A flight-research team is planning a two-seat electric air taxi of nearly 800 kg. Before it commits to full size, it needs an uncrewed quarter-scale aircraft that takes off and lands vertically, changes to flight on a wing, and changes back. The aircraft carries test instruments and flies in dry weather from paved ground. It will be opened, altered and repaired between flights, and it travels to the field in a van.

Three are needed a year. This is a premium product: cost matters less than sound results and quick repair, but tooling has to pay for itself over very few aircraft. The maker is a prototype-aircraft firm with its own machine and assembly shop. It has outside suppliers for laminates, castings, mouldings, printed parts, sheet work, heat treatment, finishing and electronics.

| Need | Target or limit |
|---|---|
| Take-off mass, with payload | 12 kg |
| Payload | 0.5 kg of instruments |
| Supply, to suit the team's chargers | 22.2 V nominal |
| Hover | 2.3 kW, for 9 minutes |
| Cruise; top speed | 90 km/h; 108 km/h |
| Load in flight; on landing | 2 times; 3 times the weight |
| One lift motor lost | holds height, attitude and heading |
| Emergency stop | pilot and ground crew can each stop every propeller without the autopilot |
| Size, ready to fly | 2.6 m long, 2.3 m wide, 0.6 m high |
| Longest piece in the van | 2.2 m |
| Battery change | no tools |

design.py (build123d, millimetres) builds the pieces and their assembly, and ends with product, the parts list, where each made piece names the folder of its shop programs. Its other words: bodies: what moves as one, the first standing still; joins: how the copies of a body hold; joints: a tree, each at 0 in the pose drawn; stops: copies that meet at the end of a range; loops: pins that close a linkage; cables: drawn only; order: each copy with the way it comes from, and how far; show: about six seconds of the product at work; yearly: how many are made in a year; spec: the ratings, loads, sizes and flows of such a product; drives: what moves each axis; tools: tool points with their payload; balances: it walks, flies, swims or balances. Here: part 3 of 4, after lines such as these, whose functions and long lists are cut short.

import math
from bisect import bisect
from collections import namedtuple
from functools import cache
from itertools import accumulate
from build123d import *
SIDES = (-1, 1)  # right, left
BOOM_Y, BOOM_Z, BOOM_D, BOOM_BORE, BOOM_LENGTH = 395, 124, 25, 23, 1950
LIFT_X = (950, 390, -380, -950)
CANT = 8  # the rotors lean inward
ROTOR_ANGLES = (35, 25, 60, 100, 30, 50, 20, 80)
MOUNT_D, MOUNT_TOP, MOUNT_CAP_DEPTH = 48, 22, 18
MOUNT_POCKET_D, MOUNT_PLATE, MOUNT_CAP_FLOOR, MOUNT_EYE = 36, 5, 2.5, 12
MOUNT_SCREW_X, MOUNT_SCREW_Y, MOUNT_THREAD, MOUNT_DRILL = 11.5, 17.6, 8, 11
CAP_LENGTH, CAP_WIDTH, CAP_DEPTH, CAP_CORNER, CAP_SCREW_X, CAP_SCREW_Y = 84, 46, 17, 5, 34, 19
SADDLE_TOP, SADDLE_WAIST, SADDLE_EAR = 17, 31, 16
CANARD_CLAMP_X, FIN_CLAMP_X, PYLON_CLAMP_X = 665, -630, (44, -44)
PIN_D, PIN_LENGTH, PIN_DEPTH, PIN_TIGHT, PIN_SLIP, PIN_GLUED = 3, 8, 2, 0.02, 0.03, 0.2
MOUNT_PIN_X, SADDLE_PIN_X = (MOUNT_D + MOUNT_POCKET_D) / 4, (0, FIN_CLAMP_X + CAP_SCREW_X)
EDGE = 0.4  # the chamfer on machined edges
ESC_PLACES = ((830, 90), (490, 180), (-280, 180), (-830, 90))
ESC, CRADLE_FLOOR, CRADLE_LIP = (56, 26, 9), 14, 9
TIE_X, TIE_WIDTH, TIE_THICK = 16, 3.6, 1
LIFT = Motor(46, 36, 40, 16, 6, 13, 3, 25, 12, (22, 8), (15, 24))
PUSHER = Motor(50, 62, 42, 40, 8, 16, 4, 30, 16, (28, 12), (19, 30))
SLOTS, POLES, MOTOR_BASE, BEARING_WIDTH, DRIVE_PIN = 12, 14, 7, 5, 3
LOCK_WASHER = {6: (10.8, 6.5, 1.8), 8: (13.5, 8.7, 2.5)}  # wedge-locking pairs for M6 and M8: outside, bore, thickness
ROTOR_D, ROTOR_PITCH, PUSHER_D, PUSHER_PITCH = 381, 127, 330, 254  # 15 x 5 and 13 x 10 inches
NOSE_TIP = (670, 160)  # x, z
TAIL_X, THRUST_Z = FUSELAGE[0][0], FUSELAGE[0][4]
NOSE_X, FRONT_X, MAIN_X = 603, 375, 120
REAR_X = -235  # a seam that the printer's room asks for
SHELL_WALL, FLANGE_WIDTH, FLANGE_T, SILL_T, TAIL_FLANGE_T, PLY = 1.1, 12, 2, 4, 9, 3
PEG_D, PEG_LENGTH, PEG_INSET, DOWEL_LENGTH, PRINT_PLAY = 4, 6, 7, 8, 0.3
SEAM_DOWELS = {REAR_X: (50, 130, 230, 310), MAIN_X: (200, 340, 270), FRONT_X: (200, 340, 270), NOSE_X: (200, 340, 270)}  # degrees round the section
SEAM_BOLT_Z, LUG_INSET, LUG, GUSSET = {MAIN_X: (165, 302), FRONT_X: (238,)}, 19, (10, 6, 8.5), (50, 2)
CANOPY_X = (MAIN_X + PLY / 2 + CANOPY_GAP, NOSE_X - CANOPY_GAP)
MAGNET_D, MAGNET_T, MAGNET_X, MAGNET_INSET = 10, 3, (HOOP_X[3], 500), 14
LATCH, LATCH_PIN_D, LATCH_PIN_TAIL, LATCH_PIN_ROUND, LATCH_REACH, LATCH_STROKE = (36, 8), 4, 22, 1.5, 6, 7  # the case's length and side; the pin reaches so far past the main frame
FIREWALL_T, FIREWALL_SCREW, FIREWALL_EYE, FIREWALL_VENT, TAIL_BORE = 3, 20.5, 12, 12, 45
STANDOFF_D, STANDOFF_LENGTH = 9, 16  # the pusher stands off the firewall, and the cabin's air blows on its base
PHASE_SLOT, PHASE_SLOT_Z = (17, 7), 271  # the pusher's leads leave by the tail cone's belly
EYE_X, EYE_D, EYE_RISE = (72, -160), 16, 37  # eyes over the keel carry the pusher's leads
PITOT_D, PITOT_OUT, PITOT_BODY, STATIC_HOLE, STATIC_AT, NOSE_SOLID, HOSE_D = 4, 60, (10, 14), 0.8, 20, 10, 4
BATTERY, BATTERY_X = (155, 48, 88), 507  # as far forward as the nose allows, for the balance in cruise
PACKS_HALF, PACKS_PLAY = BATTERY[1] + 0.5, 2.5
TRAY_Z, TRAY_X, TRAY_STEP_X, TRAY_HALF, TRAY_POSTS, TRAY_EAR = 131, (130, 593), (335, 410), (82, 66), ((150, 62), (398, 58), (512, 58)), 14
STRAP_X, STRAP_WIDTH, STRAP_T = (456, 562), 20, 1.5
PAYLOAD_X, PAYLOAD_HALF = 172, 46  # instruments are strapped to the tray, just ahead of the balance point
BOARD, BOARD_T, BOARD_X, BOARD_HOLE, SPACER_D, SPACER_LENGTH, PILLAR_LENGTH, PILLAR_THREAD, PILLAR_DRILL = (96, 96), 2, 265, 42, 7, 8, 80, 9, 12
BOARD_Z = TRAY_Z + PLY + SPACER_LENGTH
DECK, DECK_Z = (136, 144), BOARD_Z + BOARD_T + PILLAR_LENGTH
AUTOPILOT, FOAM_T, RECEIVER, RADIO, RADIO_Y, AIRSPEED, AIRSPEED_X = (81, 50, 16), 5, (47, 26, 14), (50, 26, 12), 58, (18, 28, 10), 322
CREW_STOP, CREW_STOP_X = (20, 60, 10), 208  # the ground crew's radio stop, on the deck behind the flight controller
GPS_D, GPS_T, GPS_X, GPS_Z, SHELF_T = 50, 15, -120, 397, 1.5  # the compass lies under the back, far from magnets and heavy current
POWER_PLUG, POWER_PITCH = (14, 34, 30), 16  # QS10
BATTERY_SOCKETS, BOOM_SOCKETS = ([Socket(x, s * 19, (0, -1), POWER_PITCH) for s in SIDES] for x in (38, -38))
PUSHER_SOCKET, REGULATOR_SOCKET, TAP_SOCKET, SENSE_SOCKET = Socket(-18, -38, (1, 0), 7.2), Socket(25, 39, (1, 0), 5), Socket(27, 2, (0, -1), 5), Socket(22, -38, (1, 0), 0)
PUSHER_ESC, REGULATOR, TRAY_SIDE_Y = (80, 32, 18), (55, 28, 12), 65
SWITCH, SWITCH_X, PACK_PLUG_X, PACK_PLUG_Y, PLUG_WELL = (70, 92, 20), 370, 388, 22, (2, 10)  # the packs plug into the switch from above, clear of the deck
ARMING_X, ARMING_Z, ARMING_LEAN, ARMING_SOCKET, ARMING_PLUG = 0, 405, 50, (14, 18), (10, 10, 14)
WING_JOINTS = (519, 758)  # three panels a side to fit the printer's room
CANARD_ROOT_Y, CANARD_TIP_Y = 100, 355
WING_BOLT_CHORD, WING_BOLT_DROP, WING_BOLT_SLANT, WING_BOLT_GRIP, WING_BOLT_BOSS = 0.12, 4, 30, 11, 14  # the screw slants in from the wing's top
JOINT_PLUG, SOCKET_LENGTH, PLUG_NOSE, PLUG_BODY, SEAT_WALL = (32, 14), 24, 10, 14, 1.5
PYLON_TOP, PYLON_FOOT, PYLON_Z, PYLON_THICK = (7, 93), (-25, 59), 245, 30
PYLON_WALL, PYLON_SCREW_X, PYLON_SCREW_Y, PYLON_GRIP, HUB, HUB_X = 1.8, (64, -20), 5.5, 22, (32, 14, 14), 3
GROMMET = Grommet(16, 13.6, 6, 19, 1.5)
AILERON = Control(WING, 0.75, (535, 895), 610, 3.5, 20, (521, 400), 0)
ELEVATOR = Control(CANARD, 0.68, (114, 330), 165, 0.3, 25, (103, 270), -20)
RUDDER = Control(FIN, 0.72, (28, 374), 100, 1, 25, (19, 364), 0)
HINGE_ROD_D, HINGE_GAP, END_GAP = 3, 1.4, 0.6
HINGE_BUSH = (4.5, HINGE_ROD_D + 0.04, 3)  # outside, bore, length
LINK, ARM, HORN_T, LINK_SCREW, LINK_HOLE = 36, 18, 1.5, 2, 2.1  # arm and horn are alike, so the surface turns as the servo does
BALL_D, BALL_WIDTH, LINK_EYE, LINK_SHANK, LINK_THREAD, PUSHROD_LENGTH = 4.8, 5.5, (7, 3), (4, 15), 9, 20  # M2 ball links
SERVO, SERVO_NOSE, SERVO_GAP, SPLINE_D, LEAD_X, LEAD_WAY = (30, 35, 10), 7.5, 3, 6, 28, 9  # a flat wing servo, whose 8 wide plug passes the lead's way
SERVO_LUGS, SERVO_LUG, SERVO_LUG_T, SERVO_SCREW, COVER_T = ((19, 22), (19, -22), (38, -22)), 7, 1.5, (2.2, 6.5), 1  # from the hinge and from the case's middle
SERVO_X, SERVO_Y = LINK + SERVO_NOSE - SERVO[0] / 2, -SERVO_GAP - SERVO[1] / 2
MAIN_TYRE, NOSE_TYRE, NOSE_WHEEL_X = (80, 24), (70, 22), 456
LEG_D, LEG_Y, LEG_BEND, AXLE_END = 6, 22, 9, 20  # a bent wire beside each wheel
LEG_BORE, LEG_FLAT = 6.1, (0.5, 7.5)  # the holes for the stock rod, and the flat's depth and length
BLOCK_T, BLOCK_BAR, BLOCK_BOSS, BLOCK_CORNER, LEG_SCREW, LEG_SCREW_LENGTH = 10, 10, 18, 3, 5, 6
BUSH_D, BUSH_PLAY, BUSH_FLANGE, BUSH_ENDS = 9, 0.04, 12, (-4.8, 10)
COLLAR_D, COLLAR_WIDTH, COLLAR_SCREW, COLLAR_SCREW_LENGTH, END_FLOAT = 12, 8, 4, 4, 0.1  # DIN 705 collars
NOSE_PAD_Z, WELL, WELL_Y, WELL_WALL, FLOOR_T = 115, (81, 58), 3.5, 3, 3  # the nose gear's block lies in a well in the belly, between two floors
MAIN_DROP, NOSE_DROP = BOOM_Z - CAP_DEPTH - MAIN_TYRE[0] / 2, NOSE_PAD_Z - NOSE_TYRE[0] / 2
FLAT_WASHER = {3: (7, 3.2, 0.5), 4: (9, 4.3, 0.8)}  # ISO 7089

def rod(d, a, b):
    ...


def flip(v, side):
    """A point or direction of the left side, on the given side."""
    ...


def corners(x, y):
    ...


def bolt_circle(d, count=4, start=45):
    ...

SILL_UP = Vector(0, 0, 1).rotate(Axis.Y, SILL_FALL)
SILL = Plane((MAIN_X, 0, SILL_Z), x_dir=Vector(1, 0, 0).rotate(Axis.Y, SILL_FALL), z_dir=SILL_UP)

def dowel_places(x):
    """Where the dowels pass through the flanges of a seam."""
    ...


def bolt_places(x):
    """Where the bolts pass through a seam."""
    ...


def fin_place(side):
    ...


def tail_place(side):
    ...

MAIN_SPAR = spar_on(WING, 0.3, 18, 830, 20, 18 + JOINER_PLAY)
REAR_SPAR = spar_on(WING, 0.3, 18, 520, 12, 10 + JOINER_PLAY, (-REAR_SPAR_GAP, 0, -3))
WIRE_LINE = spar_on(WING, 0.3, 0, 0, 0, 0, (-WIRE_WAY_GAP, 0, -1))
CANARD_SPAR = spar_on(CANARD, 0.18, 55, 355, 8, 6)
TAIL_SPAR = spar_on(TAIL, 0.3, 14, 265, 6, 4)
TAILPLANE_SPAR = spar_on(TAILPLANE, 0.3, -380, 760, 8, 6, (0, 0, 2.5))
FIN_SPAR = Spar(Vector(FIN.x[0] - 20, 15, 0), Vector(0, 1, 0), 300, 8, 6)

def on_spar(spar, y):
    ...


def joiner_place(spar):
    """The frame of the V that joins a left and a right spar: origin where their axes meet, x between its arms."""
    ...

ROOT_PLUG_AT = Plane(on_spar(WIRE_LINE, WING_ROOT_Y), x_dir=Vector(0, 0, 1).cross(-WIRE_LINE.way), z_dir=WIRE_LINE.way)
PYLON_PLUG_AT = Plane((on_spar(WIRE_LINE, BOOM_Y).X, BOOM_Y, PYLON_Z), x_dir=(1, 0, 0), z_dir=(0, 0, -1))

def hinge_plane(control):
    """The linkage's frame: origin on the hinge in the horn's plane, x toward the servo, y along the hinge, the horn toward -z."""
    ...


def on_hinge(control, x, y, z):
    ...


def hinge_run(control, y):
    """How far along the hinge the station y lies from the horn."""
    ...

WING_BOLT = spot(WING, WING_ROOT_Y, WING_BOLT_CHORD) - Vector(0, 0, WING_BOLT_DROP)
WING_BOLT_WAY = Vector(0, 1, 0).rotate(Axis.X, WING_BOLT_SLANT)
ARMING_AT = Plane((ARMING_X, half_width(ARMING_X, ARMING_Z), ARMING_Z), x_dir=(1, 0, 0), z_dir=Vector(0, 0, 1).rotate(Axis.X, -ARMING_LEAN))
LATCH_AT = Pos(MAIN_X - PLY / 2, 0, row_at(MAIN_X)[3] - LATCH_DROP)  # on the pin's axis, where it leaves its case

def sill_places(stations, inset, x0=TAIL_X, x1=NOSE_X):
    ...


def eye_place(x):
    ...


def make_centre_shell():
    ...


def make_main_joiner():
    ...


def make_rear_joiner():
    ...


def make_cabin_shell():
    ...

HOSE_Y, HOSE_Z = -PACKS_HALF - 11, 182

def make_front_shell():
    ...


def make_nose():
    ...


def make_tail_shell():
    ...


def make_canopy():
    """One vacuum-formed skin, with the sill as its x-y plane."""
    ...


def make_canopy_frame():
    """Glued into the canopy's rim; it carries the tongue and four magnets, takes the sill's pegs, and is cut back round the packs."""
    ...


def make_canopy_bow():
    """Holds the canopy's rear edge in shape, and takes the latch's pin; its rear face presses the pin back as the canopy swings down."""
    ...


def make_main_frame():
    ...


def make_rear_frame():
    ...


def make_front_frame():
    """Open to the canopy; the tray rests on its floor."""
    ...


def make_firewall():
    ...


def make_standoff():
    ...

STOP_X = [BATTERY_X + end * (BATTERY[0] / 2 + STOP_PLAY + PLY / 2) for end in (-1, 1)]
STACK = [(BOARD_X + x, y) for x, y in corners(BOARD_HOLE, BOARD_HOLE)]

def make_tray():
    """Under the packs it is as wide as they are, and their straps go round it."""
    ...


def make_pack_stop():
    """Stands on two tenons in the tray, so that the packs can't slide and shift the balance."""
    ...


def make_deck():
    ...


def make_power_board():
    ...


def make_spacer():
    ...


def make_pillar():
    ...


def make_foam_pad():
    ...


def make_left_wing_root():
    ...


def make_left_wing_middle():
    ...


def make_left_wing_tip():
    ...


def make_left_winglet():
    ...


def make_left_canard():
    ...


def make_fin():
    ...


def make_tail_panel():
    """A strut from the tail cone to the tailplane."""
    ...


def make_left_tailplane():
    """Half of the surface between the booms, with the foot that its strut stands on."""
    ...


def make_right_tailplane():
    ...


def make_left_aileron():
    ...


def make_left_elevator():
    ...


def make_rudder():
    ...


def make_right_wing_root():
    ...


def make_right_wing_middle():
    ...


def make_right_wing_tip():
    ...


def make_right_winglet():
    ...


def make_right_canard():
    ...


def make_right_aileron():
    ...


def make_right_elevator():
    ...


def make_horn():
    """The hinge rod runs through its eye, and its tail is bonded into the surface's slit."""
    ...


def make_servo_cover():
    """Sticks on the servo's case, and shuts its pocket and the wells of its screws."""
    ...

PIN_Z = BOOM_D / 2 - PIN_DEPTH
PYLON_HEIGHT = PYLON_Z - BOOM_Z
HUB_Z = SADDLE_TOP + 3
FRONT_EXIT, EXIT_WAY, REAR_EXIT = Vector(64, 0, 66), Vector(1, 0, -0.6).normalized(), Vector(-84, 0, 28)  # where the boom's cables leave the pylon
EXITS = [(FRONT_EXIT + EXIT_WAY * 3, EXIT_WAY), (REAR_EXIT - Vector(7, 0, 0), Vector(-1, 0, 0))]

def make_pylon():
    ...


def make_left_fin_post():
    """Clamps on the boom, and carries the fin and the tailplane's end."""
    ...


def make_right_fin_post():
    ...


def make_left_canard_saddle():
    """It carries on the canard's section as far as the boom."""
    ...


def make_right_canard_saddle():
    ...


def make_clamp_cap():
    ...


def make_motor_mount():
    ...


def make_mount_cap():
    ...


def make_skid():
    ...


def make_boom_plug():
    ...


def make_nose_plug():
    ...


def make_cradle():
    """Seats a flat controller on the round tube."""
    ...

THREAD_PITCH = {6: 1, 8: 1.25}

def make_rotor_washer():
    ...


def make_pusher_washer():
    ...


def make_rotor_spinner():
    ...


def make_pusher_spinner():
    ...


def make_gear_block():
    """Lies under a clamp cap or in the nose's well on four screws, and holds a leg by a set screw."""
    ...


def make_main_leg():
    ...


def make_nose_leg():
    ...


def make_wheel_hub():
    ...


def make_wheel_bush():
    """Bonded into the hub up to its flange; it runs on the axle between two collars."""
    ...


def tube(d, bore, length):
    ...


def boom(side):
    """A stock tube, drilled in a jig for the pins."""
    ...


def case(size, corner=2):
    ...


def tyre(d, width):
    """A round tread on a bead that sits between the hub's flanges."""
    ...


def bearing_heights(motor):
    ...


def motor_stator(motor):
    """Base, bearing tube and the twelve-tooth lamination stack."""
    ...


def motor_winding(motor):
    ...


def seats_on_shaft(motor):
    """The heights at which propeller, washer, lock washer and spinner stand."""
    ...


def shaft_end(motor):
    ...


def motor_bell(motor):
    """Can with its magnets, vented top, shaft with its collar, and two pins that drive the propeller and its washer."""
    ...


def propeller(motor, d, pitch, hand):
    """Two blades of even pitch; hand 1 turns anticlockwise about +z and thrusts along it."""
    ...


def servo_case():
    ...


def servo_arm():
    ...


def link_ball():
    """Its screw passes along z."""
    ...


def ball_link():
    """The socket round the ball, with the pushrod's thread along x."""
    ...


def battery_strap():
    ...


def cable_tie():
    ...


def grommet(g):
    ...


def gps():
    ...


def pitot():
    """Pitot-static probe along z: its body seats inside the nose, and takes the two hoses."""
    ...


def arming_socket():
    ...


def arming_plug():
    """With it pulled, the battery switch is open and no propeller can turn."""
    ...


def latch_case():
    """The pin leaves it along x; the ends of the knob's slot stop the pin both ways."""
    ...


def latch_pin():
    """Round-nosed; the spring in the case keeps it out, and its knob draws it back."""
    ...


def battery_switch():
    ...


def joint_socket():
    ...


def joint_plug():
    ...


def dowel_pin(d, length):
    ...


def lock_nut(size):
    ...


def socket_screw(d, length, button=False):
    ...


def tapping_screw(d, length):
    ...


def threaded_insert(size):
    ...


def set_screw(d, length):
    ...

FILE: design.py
def shaft_collar():
    with BuildPart() as p:
        Cylinder(COLLAR_D / 2, COLLAR_WIDTH)
        chamfer(p.edges().filter_by(GeomType.CIRCLE), EDGE)
        Hole(LEG_D / 2 + 0.02)
        add(rod(COLLAR_SCREW, (0, 0, 0), (0, -COLLAR_D, 0)), mode=Mode.SUBTRACT)
    return p.part


# ================================================================ where the copies stand
def facing(at, way, x_dir=None):
    """The place of a piece whose +z points along way."""
    return Location(Plane(Vector(at), x_dir=x_dir, z_dir=Vector(way)))


def on_boom(x, side):
    return Pos(x, side * BOOM_Y, BOOM_Z)


def lift_place(x, side):
    """A motor mount's frame, turned so that its pin lies toward the boom's middle."""
    return on_boom(x, side) * Rot(side * CANT, 0, 0) * Rot(0, 0, 0 if x > 0 else 180)


def pattern(places, points, z=0, turn=Location()):
    return [at * Pos(x, y, z) * turn for at in places for x, y in points]


def spar_place(spar, side):
    return facing(flip(spar.start, side), flip(spar.way, side))


DOWN = Rot(180, 0, 0)
MOUNTS = [on_boom(x, s) * Rot(s * CANT, 0, 0) for s in SIDES for x in LIFT_X]
PINNED_MOUNTS = [lift_place(x, s) for s in SIDES for x in LIFT_X]
END_MOUNTS = [0, 3, 4, 7]
SPINS = [-1, 1, -1, 1, 1, -1, 1, -1]  # 1: anticlockwise from above; neighbours turn opposite ways, and the end rotors' cant adds to their torque in yaw
MOTORS = [at * Pos(0, 0, MOUNT_TOP) for at in MOUNTS]
BELLS = [at * Rot(0, 0, a) for at, a in zip(MOTORS, ROTOR_ANGLES)]
FIREWALL_AT = facing((TAIL_X - FIREWALL_T, 0, THRUST_Z), (1, 0, 0), (0, 1, 0))
FIREWALL_BACK = facing((TAIL_X - FIREWALL_T, 0, THRUST_Z), (-1, 0, 0), (0, 1, 0))
PUSHER_AT = FIREWALL_BACK * Pos(0, 0, STANDOFF_LENGTH)
PUSHER_BELL_AT = PUSHER_AT * Rot(0, 0, 175)
CLAMPS = [on_boom(x, s) for s in SIDES for x in (CANARD_CLAMP_X, *PYLON_CLAMP_X, FIN_CLAMP_X)]
GEAR_CLAMPS = [1, 5]
GEARS = [*(CLAMPS[k] * Pos(0, 0, -CAP_DEPTH) * Rot(0, 0, turn) for k, turn in zip(GEAR_CLAMPS, (0, 180))), Pos(NOSE_WHEEL_X, 0, NOSE_PAD_Z)]
WHEELS = [at * Pos(0, 0, -drop) * Rot(90, 0, 0) for at, drop in zip(GEARS, (MAIN_DROP, MAIN_DROP, NOSE_DROP))]
COLLARS = [at * Pos(0, 0, end + s * (END_FLOAT + COLLAR_WIDTH / 2)) for at in WHEELS for s, end in zip(SIDES, BUSH_ENDS)]
CONTROLLERS = [on_boom(x, s) * Rot(s * a, 0, 0) for s in SIDES for x, a in ESC_PLACES]
PYLON_SCREWS = [(x, s * PYLON_SCREW_Y) for x in PYLON_SCREW_X for s in SIDES]
PYLONS = [on_boom(0, s) for s in SIDES]
MAGNETS = sill_places(MAGNET_X, MAGNET_INSET)
DOWELS = [(x, at) for x in SEAM_DOWELS for at in dowel_places(x)]
POSTS = [(x, s * y) for x, y in TRAY_POSTS for s in SIDES]
DECK_TOP, TRAY_TOP = DECK_Z + PLY, TRAY_Z + PLY
SEAM_BOLTS = [facing(at, (way, 0, 0), (0, 1, 0)) for x, way in ((MAIN_X, 1), (FRONT_X, -1)) for at in bolt_places(x)]  # their heads face the cabin
SEAM_GRIP = PLY / 2 + LUG[0]
WING_BOLTS = [facing(flip(WING_BOLT, s), flip(WING_BOLT_WAY, s), (1, 0, 0)) for s in SIDES]
JOINT_PLUGS = [facing(flip(at.origin, s), flip(at.z_dir, s), flip(at.x_dir, s)) for at in (ROOT_PLUG_AT, PYLON_PLUG_AT) for s in SIDES]


def frame_place(x):
    return facing((x - PLY / 2, 0, 0), (1, 0, 0), (0, 1, 0))


# A linkage's frame, and its hand: 1 where the frame's y runs toward the tip.
Linkage = namedtuple("Linkage", "name control at hand")
LINKAGES = [Linkage(f"{word} {name}", c, facing(flip(hinge_plane(c).origin, s), flip(hinge_plane(c).z_dir, s), flip(hinge_plane(c).x_dir, s)), s)
            for name, c in (("aileron", AILERON), ("elevator", ELEVATOR)) for word, s in zip(("right", "left"), SIDES)]
LINKAGES += [Linkage(f"{word} rudder", RUDDER, fin_place(s) * Location(hinge_plane(RUDDER)), 1) for word, s in zip(("right", "left"), SIDES)]


def hinge_rod_place(k):
    return k.at * Pos(0, k.hand * hinge_run(k.control, k.control.rod[0]), 0) * Rot(-90 * k.hand, 0, 0)


def swung(k, x=0):
    return k.at * Pos(x, 0, 0) * Rot(0, k.control.pose, 0)


def flap_place(k):
    return swung(k) * k.at.inverse()


def pushrod_place(k):
    """On the horn's pin, along the pushrod."""
    return swung(k) * Pos(0, 0, -ARM) * Rot(0, -k.control.pose, 0)


def ball_place(k, x):
    """The middle of the ball on the horn (x = 0) or on the servo's arm (x = LINK): z toward the tip, x along the pushrod."""
    return pushrod_place(k) * Pos(x, k.hand * (HORN_T + BALL_WIDTH) / 2, 0) * Rot(-90 * k.hand, 0, 0) * Rot(0, 0, 180 if x else 0)


def bush_places(k):
    """The hinge bushes in a control surface's two ends."""
    return [k.at * Pos(0, k.hand * hinge_run(k.control, y), 0) * Rot(90 * k.hand * end, 0, 0) for y, end in zip(k.control.y, SIDES)]


def half_turn(k):
    return 0 if k.hand > 0 else 180


def point(at, x=0, y=0, z=0):
    return (at * Pos(x, y, z)).position


def way(at, x=0, y=0, z=0):
    return point(at, x, y, z) - at.position


def named(piece, numbers):
    return [f"{piece}-{n + 1}" for n in numbers]


def nth(piece, k, each=1):
    """The copies of a piece that belong to the k-th of several like stations."""
    return named(piece, range(k * each, (k + 1) * each))

# ================================================================ cables
# Supply rails
#   BUS  22.2 V (25.2 full): two 6S 10 Ah packs, each behind its own 200 A fuse and protection board, plug into the two channels of the battery switch,
#        and these feed J1 and J2 of the power board by an 8 AWG pair each. 104 A in hover, 158 A in transition, and 342 A (171 A a pack) with all nine motors at their peak.
#        J3, J4: an 8 AWG pair to each boom's junction, 52 A in hover and 144 A peak, by 150 A plugs at the wing's root and on the pylon;
#        from there a 50 A fuse and a 14 AWG pair to each 40 A lift controller (36 A peak). J1 to J4 and the packs' plugs are QS10, 180 A.
#        J5 (XT60): a 60 A fuse and a 12 AWG pair to the 75 A pusher controller (54 A peak).
#   BAT  22.2 V, 10 A: the switch's tap, from both packs through diodes, on J6 (XT30). It is alive as long as a pack is plugged in.
#   6 V  15 A: the servo regulator, from BAT through a 10 A fuse on J7 (5 A at most), feeds the flight controller's servo rail by a 16 AWG pair and an XT30,
#        and so the six servos, 1 A each and 2.5 A stalled.
#   5 V  2 A: the power board's converter, from BAT through a 2 A fuse, on J8 with the battery's voltage, feeds the flight controller and through it radios and sensors.
# Stop
#   The switch closes only while the arming plug is in and the receiver's kill channel says run. Each has its own lead to the switch, and carries signal current only;
#   either cuts off all nine motors without the flight controller. Avionics and servos stay alive.
#   The ground crew's radio stop lies between the flight controller and the looms. On command it cuts outputs 1 to 9; the rudders' leads pass straight through.
#   Its 5 V comes from the flight controller's supply for the radios, by a wire in output 9's lead, and not from the 6 V servo rail. Without power it passes no throttle signal.
# Drivers and inputs
#   Lift motors 1 to 8: each its own controller, by three phase leads; outputs 1 to 8 reach these by the boom's loom, junction and branch.
#   Pusher motor: its controller in the cabin, by three 12 AWG phase leads through the tail cone's belly; output 9.
#   Servos: outputs 10 to 15; ailerons through the wing's plug and ribs, elevators through the canard's roots, rudders by loom, junction, boom and a plug at the fin's root.
#   Receiver, telemetry, satellite receiver, airspeed sensor and the switch's current sensors: a lead each to the flight controller.
#   The motors are commutated without sensors and braked by their controllers: there are no encoders, brakes or fans.
TRUNK_D, PUSHER_LEAD_D, BRANCH_D, PHASE_D, LOOM_D, FEED_D, LEAD_D = 6, 4.5, 5.5, 5, 4.5, 3, 2.5
PLUS, MINUS, SIGNAL = "red rubber", "black rubber", "#c9702a rubber"
BOARD_TOP, OVER_BOARD = BOARD_Z + BOARD_T, 199
AUTOPILOT_Z = DECK_TOP + FOAM_T + AUTOPILOT[2] / 2
AUTOPILOT_REAR, AUTOPILOT_FRONT = BOARD_X - AUTOPILOT[0] / 2, BOARD_X + AUTOPILOT[0] / 2
CREW_STOP_FRONT, CREW_STOP_SIDE, CREW_STOP_Z = CREW_STOP_X + CREW_STOP[0] / 2, CREW_STOP[1] / 2, DECK_TOP + 7
SWITCH_TOP, SWITCH_REAR, BESIDE_PAYLOAD = TRAY_TOP + SWITCH[2], SWITCH_X - SWITCH[0] / 2, PAYLOAD_HALF + 8
CABLES = []


def cable(d, finish, points, side=1, ease=1.15):
    """A cable along straights between the points (of the left side), with bends of more than three diameters' radius."""
    points = [flip(q, side) for q in points]
    ways = [(b - a).normalized() for a, b in zip(points, points[1:])]
    need = [0, *(3.3 * d * math.tan(math.radians(u.get_angle(v)) / 2) + 0.01 for u, v in zip(ways, ways[1:])), 0]
    room = [(b - a).length / (m + n or 1) for a, b, m, n in zip(points, points[1:], need, need[1:])]
    through = [(points[0], ways[0])]
    for k in range(1, len(points) - 1):
        run, (u, v) = need[k] * min(ease, room[k - 1], room[k]), ways[k - 1:k + 1]
        crown = points[k] + (v - u) * (run / 2 / (1 + (u + v).length / 2))
        if run > 0.5:
            through += [(points[k] - u * run, u), (crown, (u + v).normalized()), (points[k] + v * run, v)]
    through.append((points[-1], ways[-1]))
    kept = [t for t, after in zip(through, through[1:]) if (t[0] - after[0]).length > 0.5] + through[-1:]
    CABLES.append({"d": d, "finish": finish, "through": [["airframe", at, heading] for at, heading in kept]})


def pin(socket, pole):
    """The plus (1) or minus (-1) pin of a plug on the power board."""
    return Vector(BOARD_X + socket.x, socket.y, BOARD_TOP) - Vector(*socket.way) * (pole * socket.pitch / 2)


def raised(at, z):
    return Vector(at.X, at.Y, z)


def abreast(points, offset):
    """The corners of a lead that runs beside the given ones, offset to the side in plan."""
    sides = []
    for a, b in zip(points, points[1:]):
        across = (Vector(b) - Vector(a)).cross(Vector(0, 0, 1))
        sides.append(across.normalized() if across.length > 0.01 else sides[-1])
    return [Vector(q) + (u + v) * (offset / (1 + u.dot(v))) for q, u, v in zip(points, [sides[0], *sides], [*sides, sides[-1]])]


def in_wing(y, offset):
    return on_spar(WIRE_LINE, y) + Vector(offset, 0, 0)


def by_boom(x, y, z):
    return Vector(x, BOOM_Y + y, BOOM_Z + z)


def round_boom(x, angle, radius):
    """angle: from the top of the tube, outward."""
    return by_boom(x, radius * math.sin(math.radians(angle)), radius * math.cos(math.radians(angle)))


def wound(d, x0, a0, x1, a1):
    """The corners of a cable that is wound round the boom."""
    count = math.ceil(abs(a1 - a0) / 60)
    radius = (BOOM_D / 2 + d / 2 + 0.3) / math.cos(math.radians((a1 - a0) / count / 2))
    return [round_boom(x0 + (x1 - x0) * k / count, a0 + (a1 - a0) * k / count, radius) for k in range(count + 1)]


def past(x, half, angle, radius):
    """The corners of a cable beside a mount or clamp; half is negative going aft."""
    return [round_boom(x - half, angle, radius), round_boom(x + half, angle, radius)]


def controller_end(n, end, across=0):
    x, angle = ESC_PLACES[n]
    return point(on_boom(x, 1) * Rot(angle, 0, 0), end * ESC[0] / 2, across, CRADLE_FLOOR + ESC[2] / 2)


def lay_side(s):
    k, hub_top = SIDES.index(s), BOOM_Z + HUB_Z + HUB[2]
    inner, outer = sorted((flip(pin(BOOM_SOCKETS[k], pole), s) for pole in (1, -1)), key=lambda q: q.Y)

    def at_root(offset, run):
        return ROOT_PLUG_AT.from_local_coords((offset, 0, run))

    def to_boom(d, colour, offset, in_cabin):
        """From the cabin to the wing's root, from there to the pylon, and down to the junction."""
        cable(d, colour, [*in_cabin, at_root(offset, -SOCKET_LENGTH - 28), at_root(offset, -SOCKET_LENGTH)], s)
        cable(d, colour, [at_root(offset, PLUG_BODY), in_wing(BOOM_Y - JOINT_PLUG[1] / 2, offset)], s)
        cable(d, colour, [raised(in_wing(BOOM_Y, offset), z) for z in (PYLON_Z - PLUG_BODY, hub_top)], s)
    for start, y, x, offset, colour in zip((inner, outer), (BESIDE_PAYLOAD, BESIDE_PAYLOAD + 7), (-42, -34), (3, 10), (PLUS, MINUS)[::-s]):
        to_boom(TRUNK_D, colour, offset, [start, raised(start, OVER_BOARD), (start.X + x, y, OVER_BOARD), (in_wing(y, offset).X, y, OVER_BOARD)])
    for pole, colour in ((1, PLUS), (-1, MINUS)):
        at = flip(pin(BATTERY_SOCKETS[k], pole), s)
        plug, out = Vector(PACK_PLUG_X, PACK_PLUG_Y + s * pole * POWER_PITCH / 2, SWITCH_TOP + POWER_PLUG[2]), Vector(SWITCH_REAR + 10, at.Y, SWITCH_TOP)
        cable(TRUNK_D, colour, [(BATTERY_X - BATTERY[0] / 2, plug.Y, plug.Z + 26), raised(plug, plug.Z + 26), plug], s)
        cable(TRUNK_D, colour, [out, raised(out, OVER_BOARD), raised(at, OVER_BOARD), at], s)

    def over_spar(y):
        aside = y + BESIDE_PAYLOAD - 8
        return [(AUTOPILOT_REAR, y, AUTOPILOT_Z), (AUTOPILOT_REAR - 14, y, AUTOPILOT_Z), (AUTOPILOT_REAR - 40, aside, AUTOPILOT_Z), (MAIN_X, aside, AUTOPILOT_Z), (0, aside, 290)]
    cable(FEED_D, SIGNAL, [(AUTOPILOT_REAR, 16, CREW_STOP_Z), (CREW_STOP_FRONT, 16, CREW_STOP_Z)], s)  # into the crew's stop, whose ends the looms leave
    loom_x, loom_z = CREW_STOP_X - 4, CREW_STOP_Z - 2
    to_boom(LOOM_D, SIGNAL, -3.5, [(loom_x, CREW_STOP_SIDE, loom_z), (loom_x, CREW_STOP_SIDE + 17, loom_z), *over_spar(18)[2:], raised(in_wing(BESIDE_PAYLOAD + 10, -3.5), 290)])
    servo_end, over_plug = SERVO_Y - SERVO[1] / 2, Vector(0, 0, 9)
    cable(LEAD_D, SIGNAL, [*over_spar(11), raised(in_wing(BESIDE_PAYLOAD + 3, -11), 290), at_root(-11, -SOCKET_LENGTH - 28), at_root(-11, -SOCKET_LENGTH)], s)
    cable(LEAD_D, SIGNAL, [at_root(-11, PLUG_BODY), in_wing(BOOM_Y - 60, -11), in_wing(BOOM_Y - 20, -11) + over_plug, in_wing(BOOM_Y + 14, -11) + over_plug, in_wing(BOOM_Y + 45, -11),
                           in_wing(WING_JOINTS[0] + 14, -11), on_hinge(AILERON, LEAD_X, servo_end - 18, 0), on_hinge(AILERON, LEAD_X, servo_end, 0)], s)
    canard_root = on_hinge(ELEVATOR, LEAD_X, hinge_run(ELEVATOR, CANARD_ROOT_Y) - 20, 0)
    cable(LEAD_D, SIGNAL, [(AUTOPILOT_FRONT, 19, AUTOPILOT_Z), (SWITCH_REAR + 5, 19, AUTOPILOT_Z), (SWITCH_REAR + 21, 52, 200), (SWITCH_X + 2, -HOSE_Y, 168), (canard_root.X - 40, -HOSE_Y, 168),
                           canard_root, on_hinge(ELEVATOR, LEAD_X, servo_end, 0)], s)

    def forward(y):
        through_exit = (FRONT_EXIT + EXIT_WAY * run for run in (-36, -10, 12))
        return [by_boom(HUB_X + HUB[0] / 2, y, HUB_Z + HUB[2] - 3), *(by_boom(q.X, y, q.Z) for q in through_exit), by_boom(FRONT_EXIT.X + 50, 1.6 * y, 21)]

    def aft(y, z):
        return [by_boom(HUB_X - HUB[0] / 2, y, z), by_boom(REAR_EXIT.X - 12, y, z), by_boom(REAR_EXIT.X - 20, y, z)]
    beside_mount, beside_clamp, over_tie = MOUNT_D / 2 + 6, CAP_WIDTH / 2 + 4, BOOM_D / 2 + 5.5
    cable(BRANCH_D, MINUS, [*forward(-3), *wound(BRANCH_D, 140, -10, 335, 410), *past(LIFT_X[1], 12, 78, beside_mount), *past(ESC_PLACES[1][0], 30, 50, over_tie),
                            *wound(BRANCH_D, 550, 10, 590, 60), *past(CANARD_CLAMP_X, 44, 85, beside_clamp), *wound(BRANCH_D, 730, 50, 782, -70), controller_end(0, -1)], s, 3)
    cable(BRANCH_D, MINUS, [*forward(3), *wound(BRANCH_D, 140, 30, 335, 465), *past(LIFT_X[1], 12, 108, beside_mount), round_boom(440, 150, 20), controller_end(1, -1, -6)], s, 3)
    cable(BRANCH_D, MINUS, [*aft(3, 25.5), *wound(BRANCH_D, -128, 50, -232, 510), controller_end(2, 1)], s, 3)
    cable(BRANCH_D, MINUS, [*aft(-3, 25.5), *wound(BRANCH_D, -128, -10, -232, 400), *past(ESC_PLACES[2][0], -24, 65, over_tie), *past(LIFT_X[2], -12, 95, beside_mount),
                            *wound(BRANCH_D, -430, 125, -556, 475), *past(FIN_CLAMP_X, -44, 98, beside_clamp), *wound(BRANCH_D, -705, 125, -775, 245), controller_end(3, 1)], s, 3)
    fin_root, fin_servo = (flip(point(LINKAGES[4 + k].at, LEAD_X, y), s) for y in (-85.8, servo_end))
    cable(LEAD_D, MINUS, [*aft(-3, 32), by_boom(-116, -11, 28), *wound(LEAD_D, -134, -45, -232, 355), *past(ESC_PLACES[2][0], -24, 25, over_tie - 2), *past(LIFT_X[2], -12, 72, beside_mount),
                          *wound(LEAD_D, -430, 80, -556, 430), round_boom(FIN_CLAMP_X + 46, 72, beside_clamp + 1), round_boom(FIN_CLAMP_X - 36, 68, beside_clamp + 2),
                          by_boom(fin_root.X - 1, CAP_WIDTH / 2 + 3, 13), fin_root, fin_servo], s, 1.3)
    for n, end in enumerate((1, -1, -1, -1)):  # phase leads, from the controller's end that faces the motor
        at, start = MOUNTS[len(LIFT_X) + n], controller_end(n, end, 6)
        base, bow = (point(at, -end * r, -r, MOUNT_TOP + z) for r, z in ((LIFT.d / 2 * math.sqrt(0.5), 3.5), (28, 2)))
        middle = by_boom(start.X + 18 * end, -24, -16) if ESC_PLACES[n][1] == 180 else start + Vector(30 * end, 0, 0)
        cable(PHASE_D, MINUS, [start, middle, bow, base], s, 2)


def lay_cabin():
    esc_rear, esc_top, front, top = BOARD_X - PUSHER_ESC[0] / 2, TRAY_TOP + PUSHER_ESC[2], BOARD_X + DECK[0] / 2, AUTOPILOT_Z + AUTOPILOT[2] / 2
    rail_z, outside_deck = AUTOPILOT_Z + 3, TRAY_SIDE_Y + 10
    for pole, colour in ((1, PLUS), (-1, MINUS)):
        at = pin(PUSHER_SOCKET, pole)
        cable(PUSHER_LEAD_D, colour, [at, raised(at, OVER_BOARD - 8), (at.X, -TRAY_SIDE_Y - 3, OVER_BOARD - 8), (at.X, -TRAY_SIDE_Y - 3, esc_top)])
        at = pin(REGULATOR_SOCKET, pole)
        cable(FEED_D, colour, [at, raised(at, OVER_BOARD - 14), (at.X - 6, TRAY_SIDE_Y, OVER_BOARD - 14), (at.X - 6, TRAY_SIDE_Y, TRAY_TOP + REGULATOR[2])])
        at = pin(TAP_SOCKET, pole)
        cable(FEED_D, colour, [(SWITCH_REAR + 6, at.Y, SWITCH_TOP), (SWITCH_REAR + 6, at.Y, OVER_BOARD - 14), raised(at, OVER_BOARD - 14), at])
        x, z = AUTOPILOT_REAR + 9 + 2 * pole, TRAY_TOP + REGULATOR[2] / 2 + 2 * pole  # the servos' 6 V
        cable(FEED_D, colour, [(BOARD_X - REGULATOR[0] / 2, outside_deck, z), (x - 12, outside_deck, z), (x, outside_deck, rail_z), (x, AUTOPILOT[1] / 2, rail_z)])
    eyes, base = [eye_place(x) + Vector(dx, 0, 0) for x in EYE_X for dx in (28, -14)], point(PUSHER_AT, z=MOTOR_BASE / 2)
    phases = [(esc_rear, -TRAY_SIDE_Y, TRAY_TOP + 12), (MAIN_X + 14, -TRAY_SIDE_Y, TRAY_TOP + 12), *eyes, (REAR_X, 0, 205), (TAIL_X + 125, 0, PHASE_SLOT_Z), raised(base, PHASE_SLOT_Z), raised(base, THRUST_Z - PUSHER.d / 2 + 0.3)]
    for offset in (-1, 0, 1):
        cable(PUSHER_LEAD_D, MINUS, abreast(phases, offset * (PUSHER_LEAD_D + 0.2)))
    x, z = CREW_STOP_X + 3, TRAY_TOP + 7  # the pusher's signal, through the crew's stop
    cable(LEAD_D, SIGNAL, [(AUTOPILOT_REAR, 0, CREW_STOP_Z), (CREW_STOP_FRONT, 0, CREW_STOP_Z)])
    cable(LEAD_D, SIGNAL, [(esc_rear, outside_deck, z), (x, outside_deck, z), (x, outside_deck, CREW_STOP_Z), (x, CREW_STOP_SIDE, CREW_STOP_Z)], -1)
    at, into = pin(SENSE_SOCKET, 1), Vector(AUTOPILOT_FRONT - 10, -9, top)
    cable(FEED_D, PLUS, [at, raised(at, OVER_BOARD + 7), (front + 10, into.Y, OVER_BOARD + 7), (front + 10, into.Y, top + 16), raised(into, top + 16), into])
    low = DECK_TOP + FOAM_T + 3
    for s, size in zip(SIDES, (RECEIVER, RADIO)):
        cable(LEAD_D, SIGNAL, [(BOARD_X, AUTOPILOT[1] / 2, low), (BOARD_X, RADIO_Y - size[1] / 2, low)], s)
    cable(LEAD_D, SIGNAL, [(AUTOPILOT_FRONT, -12, low - 1), (AIRSPEED_X, -12, low - 1), (AIRSPEED_X, AIRSPEED[1] / 2 - RADIO_Y, low - 1)])

    def from_switch(x, y, z):
        return [(SWITCH_REAR + x, y, SWITCH_TOP), (SWITCH_REAR + x, y, z)]
    cable(LEAD_D, SIGNAL, [*from_switch(16, 2, top + 16), (into.X, 2, top + 16), (into.X, 2, top)])  # the packs' currents
    cable(LEAD_D, PLUS, [*from_switch(8, -41, top + 8), (BOARD_X + 10, -RADIO_Y, top + 8), (BOARD_X + 10, -RADIO_Y, DECK_TOP + RECEIVER[2])])  # the kill channel
    key = [ARMING_AT.from_local_coords((0, 0, -ARMING_SOCKET[1] - run)) for run in (22, 0)]
    cable(LEAD_D, PLUS, [*from_switch(8, 41, top + 8), (BOARD_X - DECK[0] / 2, key[0].Y, top + 8), (MAIN_X, key[0].Y, key[0].Z), *key])  # the arming plug
    gps_z, aside = GPS_Z + 5, -BESIDE_PAYLOAD
    cable(FEED_D, MINUS, [(GPS_X + GPS_D / 2, 0, gps_z), (GPS_X + GPS_D, 0, gps_z), (MAIN_X, aside, gps_z - 25), (AUTOPILOT_REAR - 20, aside, top + 40), (BOARD_X - 15, -10, top + 25), (BOARD_X - 15, -10, top)])
    pitot_end, sensor_z = NOSE_TIP[0] - NOSE_SOLID - PITOT_BODY[1], DECK_TOP + AIRSPEED[2] / 2
    hose = [(pitot_end, 0, NOSE_TIP[1]), (NOSE_X + 17, 0, NOSE_TIP[1]), (NOSE_X - 9, HOSE_Y, HOSE_Z), (SWITCH_X + 60, HOSE_Y, HOSE_Z), (SWITCH_X - 5, HOSE_Y, sensor_z), (AIRSPEED_X + AIRSPEED[0] / 2, HOSE_Y, sensor_z)]
    for s in SIDES:  # air hoses, for total and for static pressure
        cable(HOSE_D, "clear", [Vector(q) + Vector(0, 0, s * (HOSE_D / 2 + 0.6)) for q in hose])


for side in SIDES:
    lay_side(side)
lay_cabin()


if __name__ == "__main__":
    fin, rudder, tail_panel, pylon, nose_plug, standoff = make_fin(), make_rudder(), make_tail_panel(), make_pylon(), make_nose_plug(), make_standoff()
    mount, mount_cap, clamp_cap, skid, plug, cradle = make_motor_mount(), make_mount_cap(), make_clamp_cap(), make_skid(), make_boom_plug(), make_cradle()
    washer, nut, horn, cover = make_rotor_washer(), make_rotor_spinner(), make_horn(), make_servo_cover()
    gear_block, main_leg, hub, bush, spacer, pillar, pack_stop = make_gear_block(), make_main_leg(), make_wheel_hub(), make_wheel_bush(), make_spacer(), make_pillar(), make_pack_stop()
    dowel, boom_pin, socket_half, plug_half, pack_plug = tube(PEG_D, 0, DOWEL_LENGTH), dowel_pin(PIN_D, PIN_LENGTH), joint_socket(), joint_plug(), case(POWER_PLUG)
    main_spar, rear_spar, canard_spar, tail_spar, fin_spar = (tube(s.d, s.bore, s.length) for s in (MAIN_SPAR, REAR_SPAR, CANARD_SPAR, TAIL_SPAR, FIN_SPAR))
    aileron_rod, elevator_rod, rudder_rod = (tube(HINGE_ROD_D, 0, c.rod[1]) for c in (AILERON, ELEVATOR, RUDDER))
    stator, winding, bell = motor_stator(LIFT), motor_winding(LIFT), motor_bell(LIFT)
    lift_bearing, pusher_bearing = (tube(m.bearing, m.shaft + 0.04, BEARING_WIDTH) for m in (LIFT, PUSHER))
    anticlockwise, clockwise = (propeller(LIFT, ROTOR_D, ROTOR_PITCH, hand) for hand in (1, -1))
    servo, arm, servo_screw, hinge_bush = servo_case(), servo_arm(), tapping_screw(*SERVO_SCREW), tube(*HINGE_BUSH)
    pushrod, link, ball, balls = tube(LINK_SCREW, 0, PUSHROD_LENGTH), ball_link(), link_ball(), [ball_place(k, x) for k in LINKAGES for x in (0, LINK)]
    controller, tie, junction, sleeve, battery, strap = case(ESC), cable_tie(), case(HUB), grommet(GROMMET), case(BATTERY), battery_strap()
    main_tyre, collar, magnet, insert_m3, insert_m4 = tyre(*MAIN_TYRE), shaft_collar(), tube(MAGNET_D, 0, MAGNET_T), threaded_insert(3), threaded_insert(4)
    m2x10, m3x10, m3x16, m3x20, m3x25, m3x30, m3x40, m3x50 = socket_screw(2, 10), *(socket_screw(3, n) for n in (10, 16, 20, 25, 30, 40, 50))
    m4x25, m4x30, nut_m2, nut_m3, nut_m4, washer_m4 = socket_screw(4, 25), socket_screw(4, 30), lock_nut(2), lock_nut(3), lock_nut(4), tube(*FLAT_WASHER[4])
    button_m3, button_m4 = socket_screw(3, 10, button=True), socket_screw(4, 12, button=True)
    leg_screw, collar_screw = set_screw(LEG_SCREW, LEG_SCREW_LENGTH), set_screw(COLLAR_SCREW, COLLAR_SCREW_LENGTH)
    flat_washer, lift_lock, pusher_lock, washer_t = tube(*FLAT_WASHER[3]), tube(*LOCK_WASHER[LIFT.shaft]), tube(*LOCK_WASHER[PUSHER.shaft]), FLAT_WASHER[3][2]
    lift_seats, pusher_seats = seats_on_shaft(LIFT), seats_on_shaft(PUSHER)
    cap_holes, mount_holes, firewall_holes = corners(CAP_SCREW_X, CAP_SCREW_Y), corners(MOUNT_SCREW_X, MOUNT_SCREW_Y), corners(FIREWALL_SCREW, FIREWALL_SCREW)

    assembly = Compound(children=[
        Location() * make_centre_shell(),  # Centre shell-1
        Location() * make_cabin_shell(),  # Cabin shell-1
        Location() * make_front_shell(),  # Front shell-1
        Location() * make_nose(),  # Nose-1
        Location() * make_tail_shell(),  # Tail shell-1
        Location(SILL) * make_canopy(),  # Canopy-1
        Location(SILL) * make_canopy_frame(),  # Canopy frame-1
        frame_place(CANOPY_X[0] + PLY / 2) * make_canopy_bow(),  # Canopy bow-1
        frame_place(MAIN_X) * make_main_frame(),  # Main frame-1
        frame_place(FRONT_X) * make_front_frame(),  # Front frame-1
        frame_place(REAR_X) * make_rear_frame(),  # Rear frame-1
        *[facing(at, (1, 0, 0)) * Pos(0, 0, -DOWEL_LENGTH / 2) * dowel for _, at in DOWELS],  # Dowel
        *[at * turn * Pos(0, 0, SEAM_GRIP) * flat_washer for at in SEAM_BOLTS for turn in (Location(), DOWN)],  # Seam washer
        *[at * Pos(0, 0, SEAM_GRIP + washer_t) * m3x30 for at in SEAM_BOLTS],  # Seam screw
        *[at * DOWN * Pos(0, 0, SEAM_GRIP + washer_t) * nut_m3 for at in SEAM_BOLTS],  # Seam nut
        *[facing(at, -SILL_UP) * magnet for at in MAGNETS],  # Sill magnet
        *[facing(at, SILL_UP) * magnet for at in MAGNETS],  # Canopy magnet
        LATCH_AT * latch_case(),  # Latch case-1
        LATCH_AT * latch_pin(),  # Latch pin-1
        facing((NOSE_TIP[0] - NOSE_SOLID, 0, NOSE_TIP[1]), (1, 0, 0)) * pitot(),  # Pitot-1
        *[tail_place(s) * tail_panel for s in SIDES],  # Tail panel
        *[tail_place(s) * spar_place(TAIL_SPAR, 1) * tail_spar for s in SIDES],  # Tail spar
        Location() * make_right_tailplane(),  # Right tailplane-1
        Location() * make_left_tailplane(),  # Left tailplane-1
        spar_place(TAILPLANE_SPAR, 1) * tube(TAILPLANE_SPAR.d, TAILPLANE_SPAR.bore, TAILPLANE_SPAR.length),  # Tailplane spar-1

        FIREWALL_AT * make_firewall(),  # Firewall-1
        *[at * insert_m3 for at in pattern([FIREWALL_BACK], firewall_holes, -FIREWALL_T)],  # Firewall insert
        *[at * m3x10 for at in pattern([FIREWALL_BACK], firewall_holes)],  # Firewall screw
        *[at * m4x25 for at in pattern([FIREWALL_AT], bolt_circle(PUSHER.circle), FIREWALL_T)],  # Pusher screw
        *[at * standoff for at in pattern([FIREWALL_BACK], bolt_circle(PUSHER.circle))],  # Standoff
        PUSHER_AT * motor_stator(PUSHER),  # Pusher stator-1
        PUSHER_AT * motor_winding(PUSHER),  # Pusher winding-1
        *[PUSHER_AT * Pos(0, 0, z) * pusher_bearing for z in bearing_heights(PUSHER)],  # Pusher bearing
        PUSHER_BELL_AT * motor_bell(PUSHER),  # Pusher bell-1
        PUSHER_BELL_AT * Pos(0, 0, pusher_seats[0]) * propeller(PUSHER, PUSHER_D, PUSHER_PITCH, -1),  # Pusher propeller-1
        PUSHER_BELL_AT * Pos(0, 0, pusher_seats[1]) * make_pusher_washer(),  # Pusher washer-1
        PUSHER_BELL_AT * Pos(0, 0, pusher_seats[2]) * pusher_lock,  # Pusher lock washer-1
        PUSHER_BELL_AT * Pos(0, 0, pusher_seats[3]) * make_pusher_spinner(),  # Pusher spinner-1

        Pos(0, 0, TRAY_Z) * make_tray(),  # Tray-1
        *[Pos(x, y, TRAY_Z) * insert_m3 for x, y in POSTS],  # Tray insert
        *[Pos(x, y, TRAY_TOP) * flat_washer for x, y in POSTS],  # Tray washer
        *[Pos(x, y, TRAY_TOP + washer_t) * button_m3 for x, y in POSTS],  # Tray screw
        *[Pos(0, 0, TRAY_TOP) * frame_place(x) * pack_stop for x in STOP_X],  # Pack stop
        *[Pos(BATTERY_X, s * (PACKS_HALF - BATTERY[1] / 2), TRAY_TOP) * battery for s in SIDES],  # Battery
        *[Pos(x, 0, TRAY_Z) * strap for x in STRAP_X],  # Strap
        *[Pos(x, y, TRAY_TOP) * spacer for x, y in STACK],  # Spacer
        Pos(BOARD_X, 0, BOARD_Z) * make_power_board(),  # Power board-1
        *[Pos(x, y, TRAY_Z) * DOWN * flat_washer for x, y in STACK],  # Stack washer
        *[Pos(x, y, TRAY_Z - washer_t) * DOWN * m3x20 for x, y in STACK],  # Stack screw
        *[Pos(x, y, BOARD_Z + BOARD_T) * pillar for x, y in STACK],  # Pillar
        Pos(BOARD_X, 0, DECK_Z) * make_deck(),  # Deck-1
        *[Pos(x, y, DECK_TOP) * flat_washer for x, y in STACK],  # Deck washer
        *[Pos(x, y, DECK_TOP + washer_t) * button_m3 for x, y in STACK],  # Deck screw
        Pos(BOARD_X, 0, DECK_TOP) * make_foam_pad(),  # Foam pad-1
        Pos(BOARD_X, 0, DECK_TOP + FOAM_T) * case(AUTOPILOT, 5),  # Flight controller-1
        Pos(BOARD_X, -RADIO_Y, DECK_TOP) * case(RECEIVER),  # Receiver-1
        Pos(BOARD_X, RADIO_Y, DECK_TOP) * case(RADIO),  # Telemetry radio-1
        Pos(AIRSPEED_X, -RADIO_Y, DECK_TOP) * case(AIRSPEED),  # Airspeed sensor-1
        Pos(CREW_STOP_X, 0, DECK_TOP) * case(CREW_STOP),  # Crew stop-1
        Pos(GPS_X, 0, GPS_Z) * gps(),  # Satellite receiver-1
        Pos(BOARD_X, -TRAY_SIDE_Y, TRAY_TOP) * case(PUSHER_ESC),  # Pusher controller-1
        Pos(BOARD_X, TRAY_SIDE_Y, TRAY_TOP) * case(REGULATOR),  # Servo regulator-1
        Pos(SWITCH_X, 0, TRAY_TOP) * battery_switch(),  # Battery switch-1
        *[Pos(PACK_PLUG_X, s * PACK_PLUG_Y, SWITCH_TOP) * pack_plug for s in SIDES],  # Pack plug
        Location(ARMING_AT) * arming_socket(),  # Arming socket-1
        Location(ARMING_AT) * arming_plug(),  # Arming plug-1

        Location() * make_right_wing_root(),  # Right wing root-1
        Location() * make_left_wing_root(),  # Left wing root-1
        Location() * make_right_wing_middle(),  # Right wing middle-1
        Location() * make_left_wing_middle(),  # Left wing middle-1
        Location() * make_right_wing_tip(),  # Right wing tip-1
        Location() * make_left_wing_tip(),  # Left wing tip-1
        Location() * make_right_winglet(),  # Right winglet-1
        Location() * make_left_winglet(),  # Left winglet-1
        Location() * make_right_aileron(),  # Right aileron-1
        Location() * make_left_aileron(),  # Left aileron-1
        *[spar_place(MAIN_SPAR, s) * main_spar for s in SIDES],  # Main spar
        *[spar_place(REAR_SPAR, s) * rear_spar for s in SIDES],  # Rear spar
        joiner_place(MAIN_SPAR) * make_main_joiner(),  # Main joiner-1
        joiner_place(REAR_SPAR) * make_rear_joiner(),  # Rear joiner-1
        *[at * DOWN * Pos(0, 0, WING_BOLT_GRIP) * nut_m4 for at in WING_BOLTS],  # Wing nut
        *[at * Pos(0, 0, WING_BOLT_GRIP) * washer_m4 for at in WING_BOLTS],  # Wing washer
        *[at * Pos(0, 0, WING_BOLT_GRIP + FLAT_WASHER[4][2]) * m4x30 for at in WING_BOLTS],  # Wing screw
        *[at * socket_half for at in JOINT_PLUGS],  # Joint socket
        *[at * plug_half for at in JOINT_PLUGS],  # Joint plug
        Location() * make_right_canard(),  # Right canard-1
        Location() * make_left_canard(),  # Left canard-1
        flap_place(LINKAGES[2]) * make_right_elevator(),  # Right elevator-1
        flap_place(LINKAGES[3]) * make_left_elevator(),  # Left elevator-1
        Location() * make_right_canard_saddle(),  # Right canard saddle-1
        Location() * make_left_canard_saddle(),  # Left canard saddle-1
        *[spar_place(CANARD_SPAR, s) * canard_spar for s in SIDES],  # Canard spar
        fin_place(-1) * fin,  # Right fin-1
        fin_place(1) * fin,  # Left fin-1
        fin_place(-1) * rudder,  # Right rudder-1
        fin_place(1) * rudder,  # Left rudder-1
        on_boom(FIN_CLAMP_X, -1) * make_right_fin_post(),  # Right fin post-1

        on_boom(FIN_CLAMP_X, 1) * make_left_fin_post(),  # Left fin post-1
        *[fin_place(s) * spar_place(FIN_SPAR, 1) * fin_spar for s in SIDES],  # Fin spar

        *[hinge_rod_place(k) * aileron_rod for k in LINKAGES[0:2]],  # Aileron rod
        *[hinge_rod_place(k) * elevator_rod for k in LINKAGES[2:4]],  # Elevator rod
        *[hinge_rod_place(k) * rudder_rod for k in LINKAGES[4:6]],  # Rudder rod
        *[k.at * Pos(LINK, 0, 0) * Rot(half_turn(k), 0, 0) * servo for k in LINKAGES],  # Servo
        *[swung(k, LINK) * Rot(0, 0, half_turn(k)) * arm for k in LINKAGES],  # Servo arm
        *[k.at * Pos(x, k.hand * (SERVO_Y + y), -SERVO_LUG_T / 2) * DOWN * servo_screw for k in LINKAGES for x, y in SERVO_LUGS],  # Servo screw
        *[k.at * Pos(SERVO_X, k.hand * SERVO_Y, -(SERVO[2] + COVER_T) / 2) * Rot(half_turn(k), 0, 0) * Pos(0, 0, -COVER_T / 2) * cover for k in LINKAGES],  # Servo cover
        *[swung(k) * Rot(90, 0, 0) * horn for k in LINKAGES],  # Horn
        *[at * hinge_bush for k in LINKAGES for at in bush_places(k)],  # Hinge bush
        *[ball_place(k, 0) * Pos((LINK - PUSHROD_LENGTH) / 2, 0, 0) * Rot(0, 90, 0) * pushrod for k in LINKAGES],  # Pushrod
        *[at * link for at in balls],  # Ball link
        *[at * ball for at in balls],  # Link ball
        *[at * Pos(0, 0, BALL_WIDTH / 2) * m2x10 for at in balls],  # Link screw
        *[at * DOWN * Pos(0, 0, BALL_WIDTH / 2 + HORN_T) * nut_m2 for at in balls],  # Link nut

        *[at * pylon for at in PYLONS],  # Pylon
        *[at * insert_m4 for at in pattern(PYLONS, PYLON_SCREWS, PYLON_HEIGHT)],  # Pylon insert
        *[at * m4x30 for at in pattern(PYLONS, PYLON_SCREWS, PYLON_HEIGHT + PYLON_GRIP)],  # Pylon screw
        *[at * facing(*mouth) * sleeve for at in PYLONS for mouth in EXITS],  # Grommet
        *[at * Pos(HUB_X, 0, HUB_Z) * junction for at in PYLONS],  # Boom junction
        on_boom(0, -1) * boom(-1),  # Right boom-1
        on_boom(0, 1) * boom(1),  # Left boom-1
        *[on_boom(BOOM_LENGTH / 2, s) * Rot(0, 90, 0) * nose_plug for s in SIDES],  # Nose plug
        *[on_boom(-BOOM_LENGTH / 2, s) * Rot(0, -90, 0) * plug for s in SIDES],  # Boom plug
        *[at * clamp_cap for at in CLAMPS],  # Clamp cap
        *[at * m3x40 for at in pattern([c for k, c in enumerate(CLAMPS) if k not in GEAR_CLAMPS], cap_holes, -CAP_DEPTH, DOWN)],  # Clamp screw
        *[at * flat_washer for at in pattern(CLAMPS, cap_holes, SADDLE_TOP)],  # Clamp washer
        *[at * nut_m3 for at in pattern(CLAMPS, cap_holes, SADDLE_TOP + washer_t)],  # Clamp nut
        *[on_boom(x, s) * Pos(0, 0, PIN_Z) * boom_pin for s in SIDES for x in SADDLE_PIN_X],  # Saddle pin
        *[at * Pos(-MOUNT_PIN_X, 0, PIN_Z) * boom_pin for at in PINNED_MOUNTS],  # Mount pin
        *[at * mount for at in PINNED_MOUNTS],  # Motor mount
        *[at * mount_cap for at in MOUNTS],  # Mount cap
        *[at * m3x25 for at in pattern(MOUNTS, mount_holes, -MOUNT_CAP_DEPTH, DOWN)],  # Mount screw
        *[at * m3x10 for at in pattern(MOUNTS, bolt_circle(LIFT.circle), MOUNT_TOP - MOUNT_PLATE, DOWN)],  # Motor screw
        *[MOUNTS[k] * Pos(0, 0, -MOUNT_CAP_DEPTH) * DOWN * skid for k in END_MOUNTS],  # Skid
        *[MOUNTS[k] * Pos(0, 0, MOUNT_CAP_FLOOR - MOUNT_CAP_DEPTH) * button_m4 for k in END_MOUNTS],  # Skid screw
        *[at * stator for at in MOTORS],  # Lift stator
        *[at * winding for at in MOTORS],  # Lift winding
        *[at * Pos(0, 0, z) * lift_bearing for at in MOTORS for z in bearing_heights(LIFT)],  # Lift bearing
        *[at * bell for at in BELLS],  # Lift bell
        *[at * Pos(0, 0, lift_seats[0]) * anticlockwise for at, spin in zip(BELLS, SPINS) if spin > 0],  # Anticlockwise rotor
        *[at * Pos(0, 0, lift_seats[0]) * clockwise for at, spin in zip(BELLS, SPINS) if spin < 0],  # Clockwise rotor
        *[at * Pos(0, 0, lift_seats[1]) * washer for at in BELLS],  # Rotor washer
        *[at * Pos(0, 0, lift_seats[2]) * lift_lock for at in BELLS],  # Rotor lock washer
        *[at * Pos(0, 0, lift_seats[3]) * nut for at in BELLS],  # Rotor spinner
        *[at * cradle for at in CONTROLLERS],  # Cradle
        *[at * Pos(0, 0, CRADLE_FLOOR) * controller for at in CONTROLLERS],  # Lift controller
        *[at * Pos(s * TIE_X, 0, 0) * tie for at in CONTROLLERS for s in SIDES],  # Cable tie

        *[at * gear_block for at in GEARS],  # Gear block
        *[at * m3x50 for at in pattern(GEARS[:2], cap_holes, -BLOCK_T, DOWN)],  # Main gear screw
        *[at * m3x16 for at in pattern(GEARS[2:], cap_holes, -BLOCK_T, DOWN)],  # Nose gear screw
        *[at * insert_m3 for at in pattern(GEARS[2:], cap_holes, 0, DOWN)],  # Nose gear insert
        *[at * main_leg for at in GEARS[:2]],  # Main leg
        GEARS[2] * make_nose_leg(),  # Nose leg-1
        *[at * Pos(0, LEG_Y + LEG_D / 2 - LEG_FLAT[0] + LEG_SCREW_LENGTH, -BLOCK_T / 2) * Rot(-90, 0, 0) * leg_screw for at in GEARS],  # Leg screw
        *[at * hub for at in WHEELS],  # Wheel hub
        *[at * bush for at in WHEELS],  # Wheel bush
        *[at * main_tyre for at in WHEELS[:2]],  # Main tyre
        WHEELS[2] * tyre(*NOSE_TYRE),  # Nose tyre-1
        *[at * collar for at in COLLARS],  # Collar
        *[at * Pos(0, -LEG_D / 2 - COLLAR_SCREW_LENGTH, 0) * Rot(90, 0, 0) * collar_screw for at in COLLARS],  # Collar screw
    ])


# ================================================================ the product
WHITE, BLACK, ORANGE, RED, LIME = "#f4f5f7 paint", "#141416 paint", "#ff5a14 paint", "#cf1f22 paint", "#b4bd38 paint"
ANODISED, BRIGHT, CARBON, DARK = "#1c1c1f anodised", "aluminium", "#1b1b1d plastic", "black plastic"
ALLOY = "aluminium 6061-T6"
WORDS = ("Right", "Left")
LIFT_MOTOR = "brushless outrunner motor 4016, 450 rpm/V, 22.2 V 800 W, 12 slots, 14 poles"
PUSHER_MOTOR = "brushless outrunner motor 4240, 470 rpm/V, 22.2 V 1200 W, 12 slots, 14 poles"
ARMING = "two-pole arming plug and socket, twist lock, 5 V 1 A"
BATTERY_SWITCH = "dual solid-state battery switch 22.2 V, 2 x 200 A, soft start, current sensors, key and radio inputs, fused avionics tap, with two QS10 plugs 180 A"
JOINT_CONNECTOR = "keyed blind-mate plug and socket, 2 x 150 A and 12 x 3 A"
HATCH_LATCH = f"spring hatch latch {LATCH[0]} x {LATCH[1]} x {LATCH[1]}, {LATCH_PIN_D} mm stainless pin, {LATCH_STROKE} mm stroke, 3 to 6 N"
BALL_LINK = "ball link M2, nylon with a 4.8 brass ball"
WING_SERVO = "digital wing servo 30 x 10 x 35, 6 V 1 A, 0.9 N m, metal gears, three lugs"


def made(name, material, finish, folder=None, **more):
    return {name: {"folder": folder or name.lower().replace(" ", "_"), "material": material, "finish": finish, **more}}


def bought(name, what, finish=None, grams=None, **more):
    return {name: {"bought": what, **({"finish": finish, "grams": grams} if finish else {}), **more}}


def thread(male, d, start, end):
    return {"male": male, "d": d, "pitch": {2: 0.4, 3: 0.5, 4: 0.7, 5: 0.8, **THREAD_PITCH}[d], "from": start, "to": end}


def carbon(name, d, bore, length, more=""):
    size = f"tube {d} x {bore}" if bore else f"rod {d}"
    return bought(name, f"carbon fibre {size}, {length} long{more}", CARBON, round(math.pi / 4 * (d * d - bore * bore) * length * 0.00155), material="carbon fibre")


def outrunner(word, motor, what, grams):
    return (bought(f"{word} stator", what, "blackened steel", grams[0], threads=[thread(False, motor.screw, [x, y, 0], [x, y, MOTOR_BASE]) for x, y in bolt_circle(motor.circle)])
            | bought(f"{word} winding", what, "copper", grams[1]) | bought(f"{word} bearing", what, "steel", grams[2])
            | bought(f"{word} bell", what, ANODISED, grams[3], threads=[thread(True, motor.shaft, [0, 0, shaft_end(motor)], [0, 0, motor.length + motor.hub[1] - 1])]))


def merged(*dicts):
    return {k: v for d in dicts for k, v in d.items()}


PIECES = merged(
    *(made(n, "PA12", WHITE) for n in ("Centre shell", "Cabin shell", "Front shell", "Nose", "Tail shell", "Tail panel")),
    *(made(n, "PA12", BLACK) for n in ("Pylon", "Right fin post", "Left fin post", "Cradle", "Right canard saddle", "Left canard saddle")),
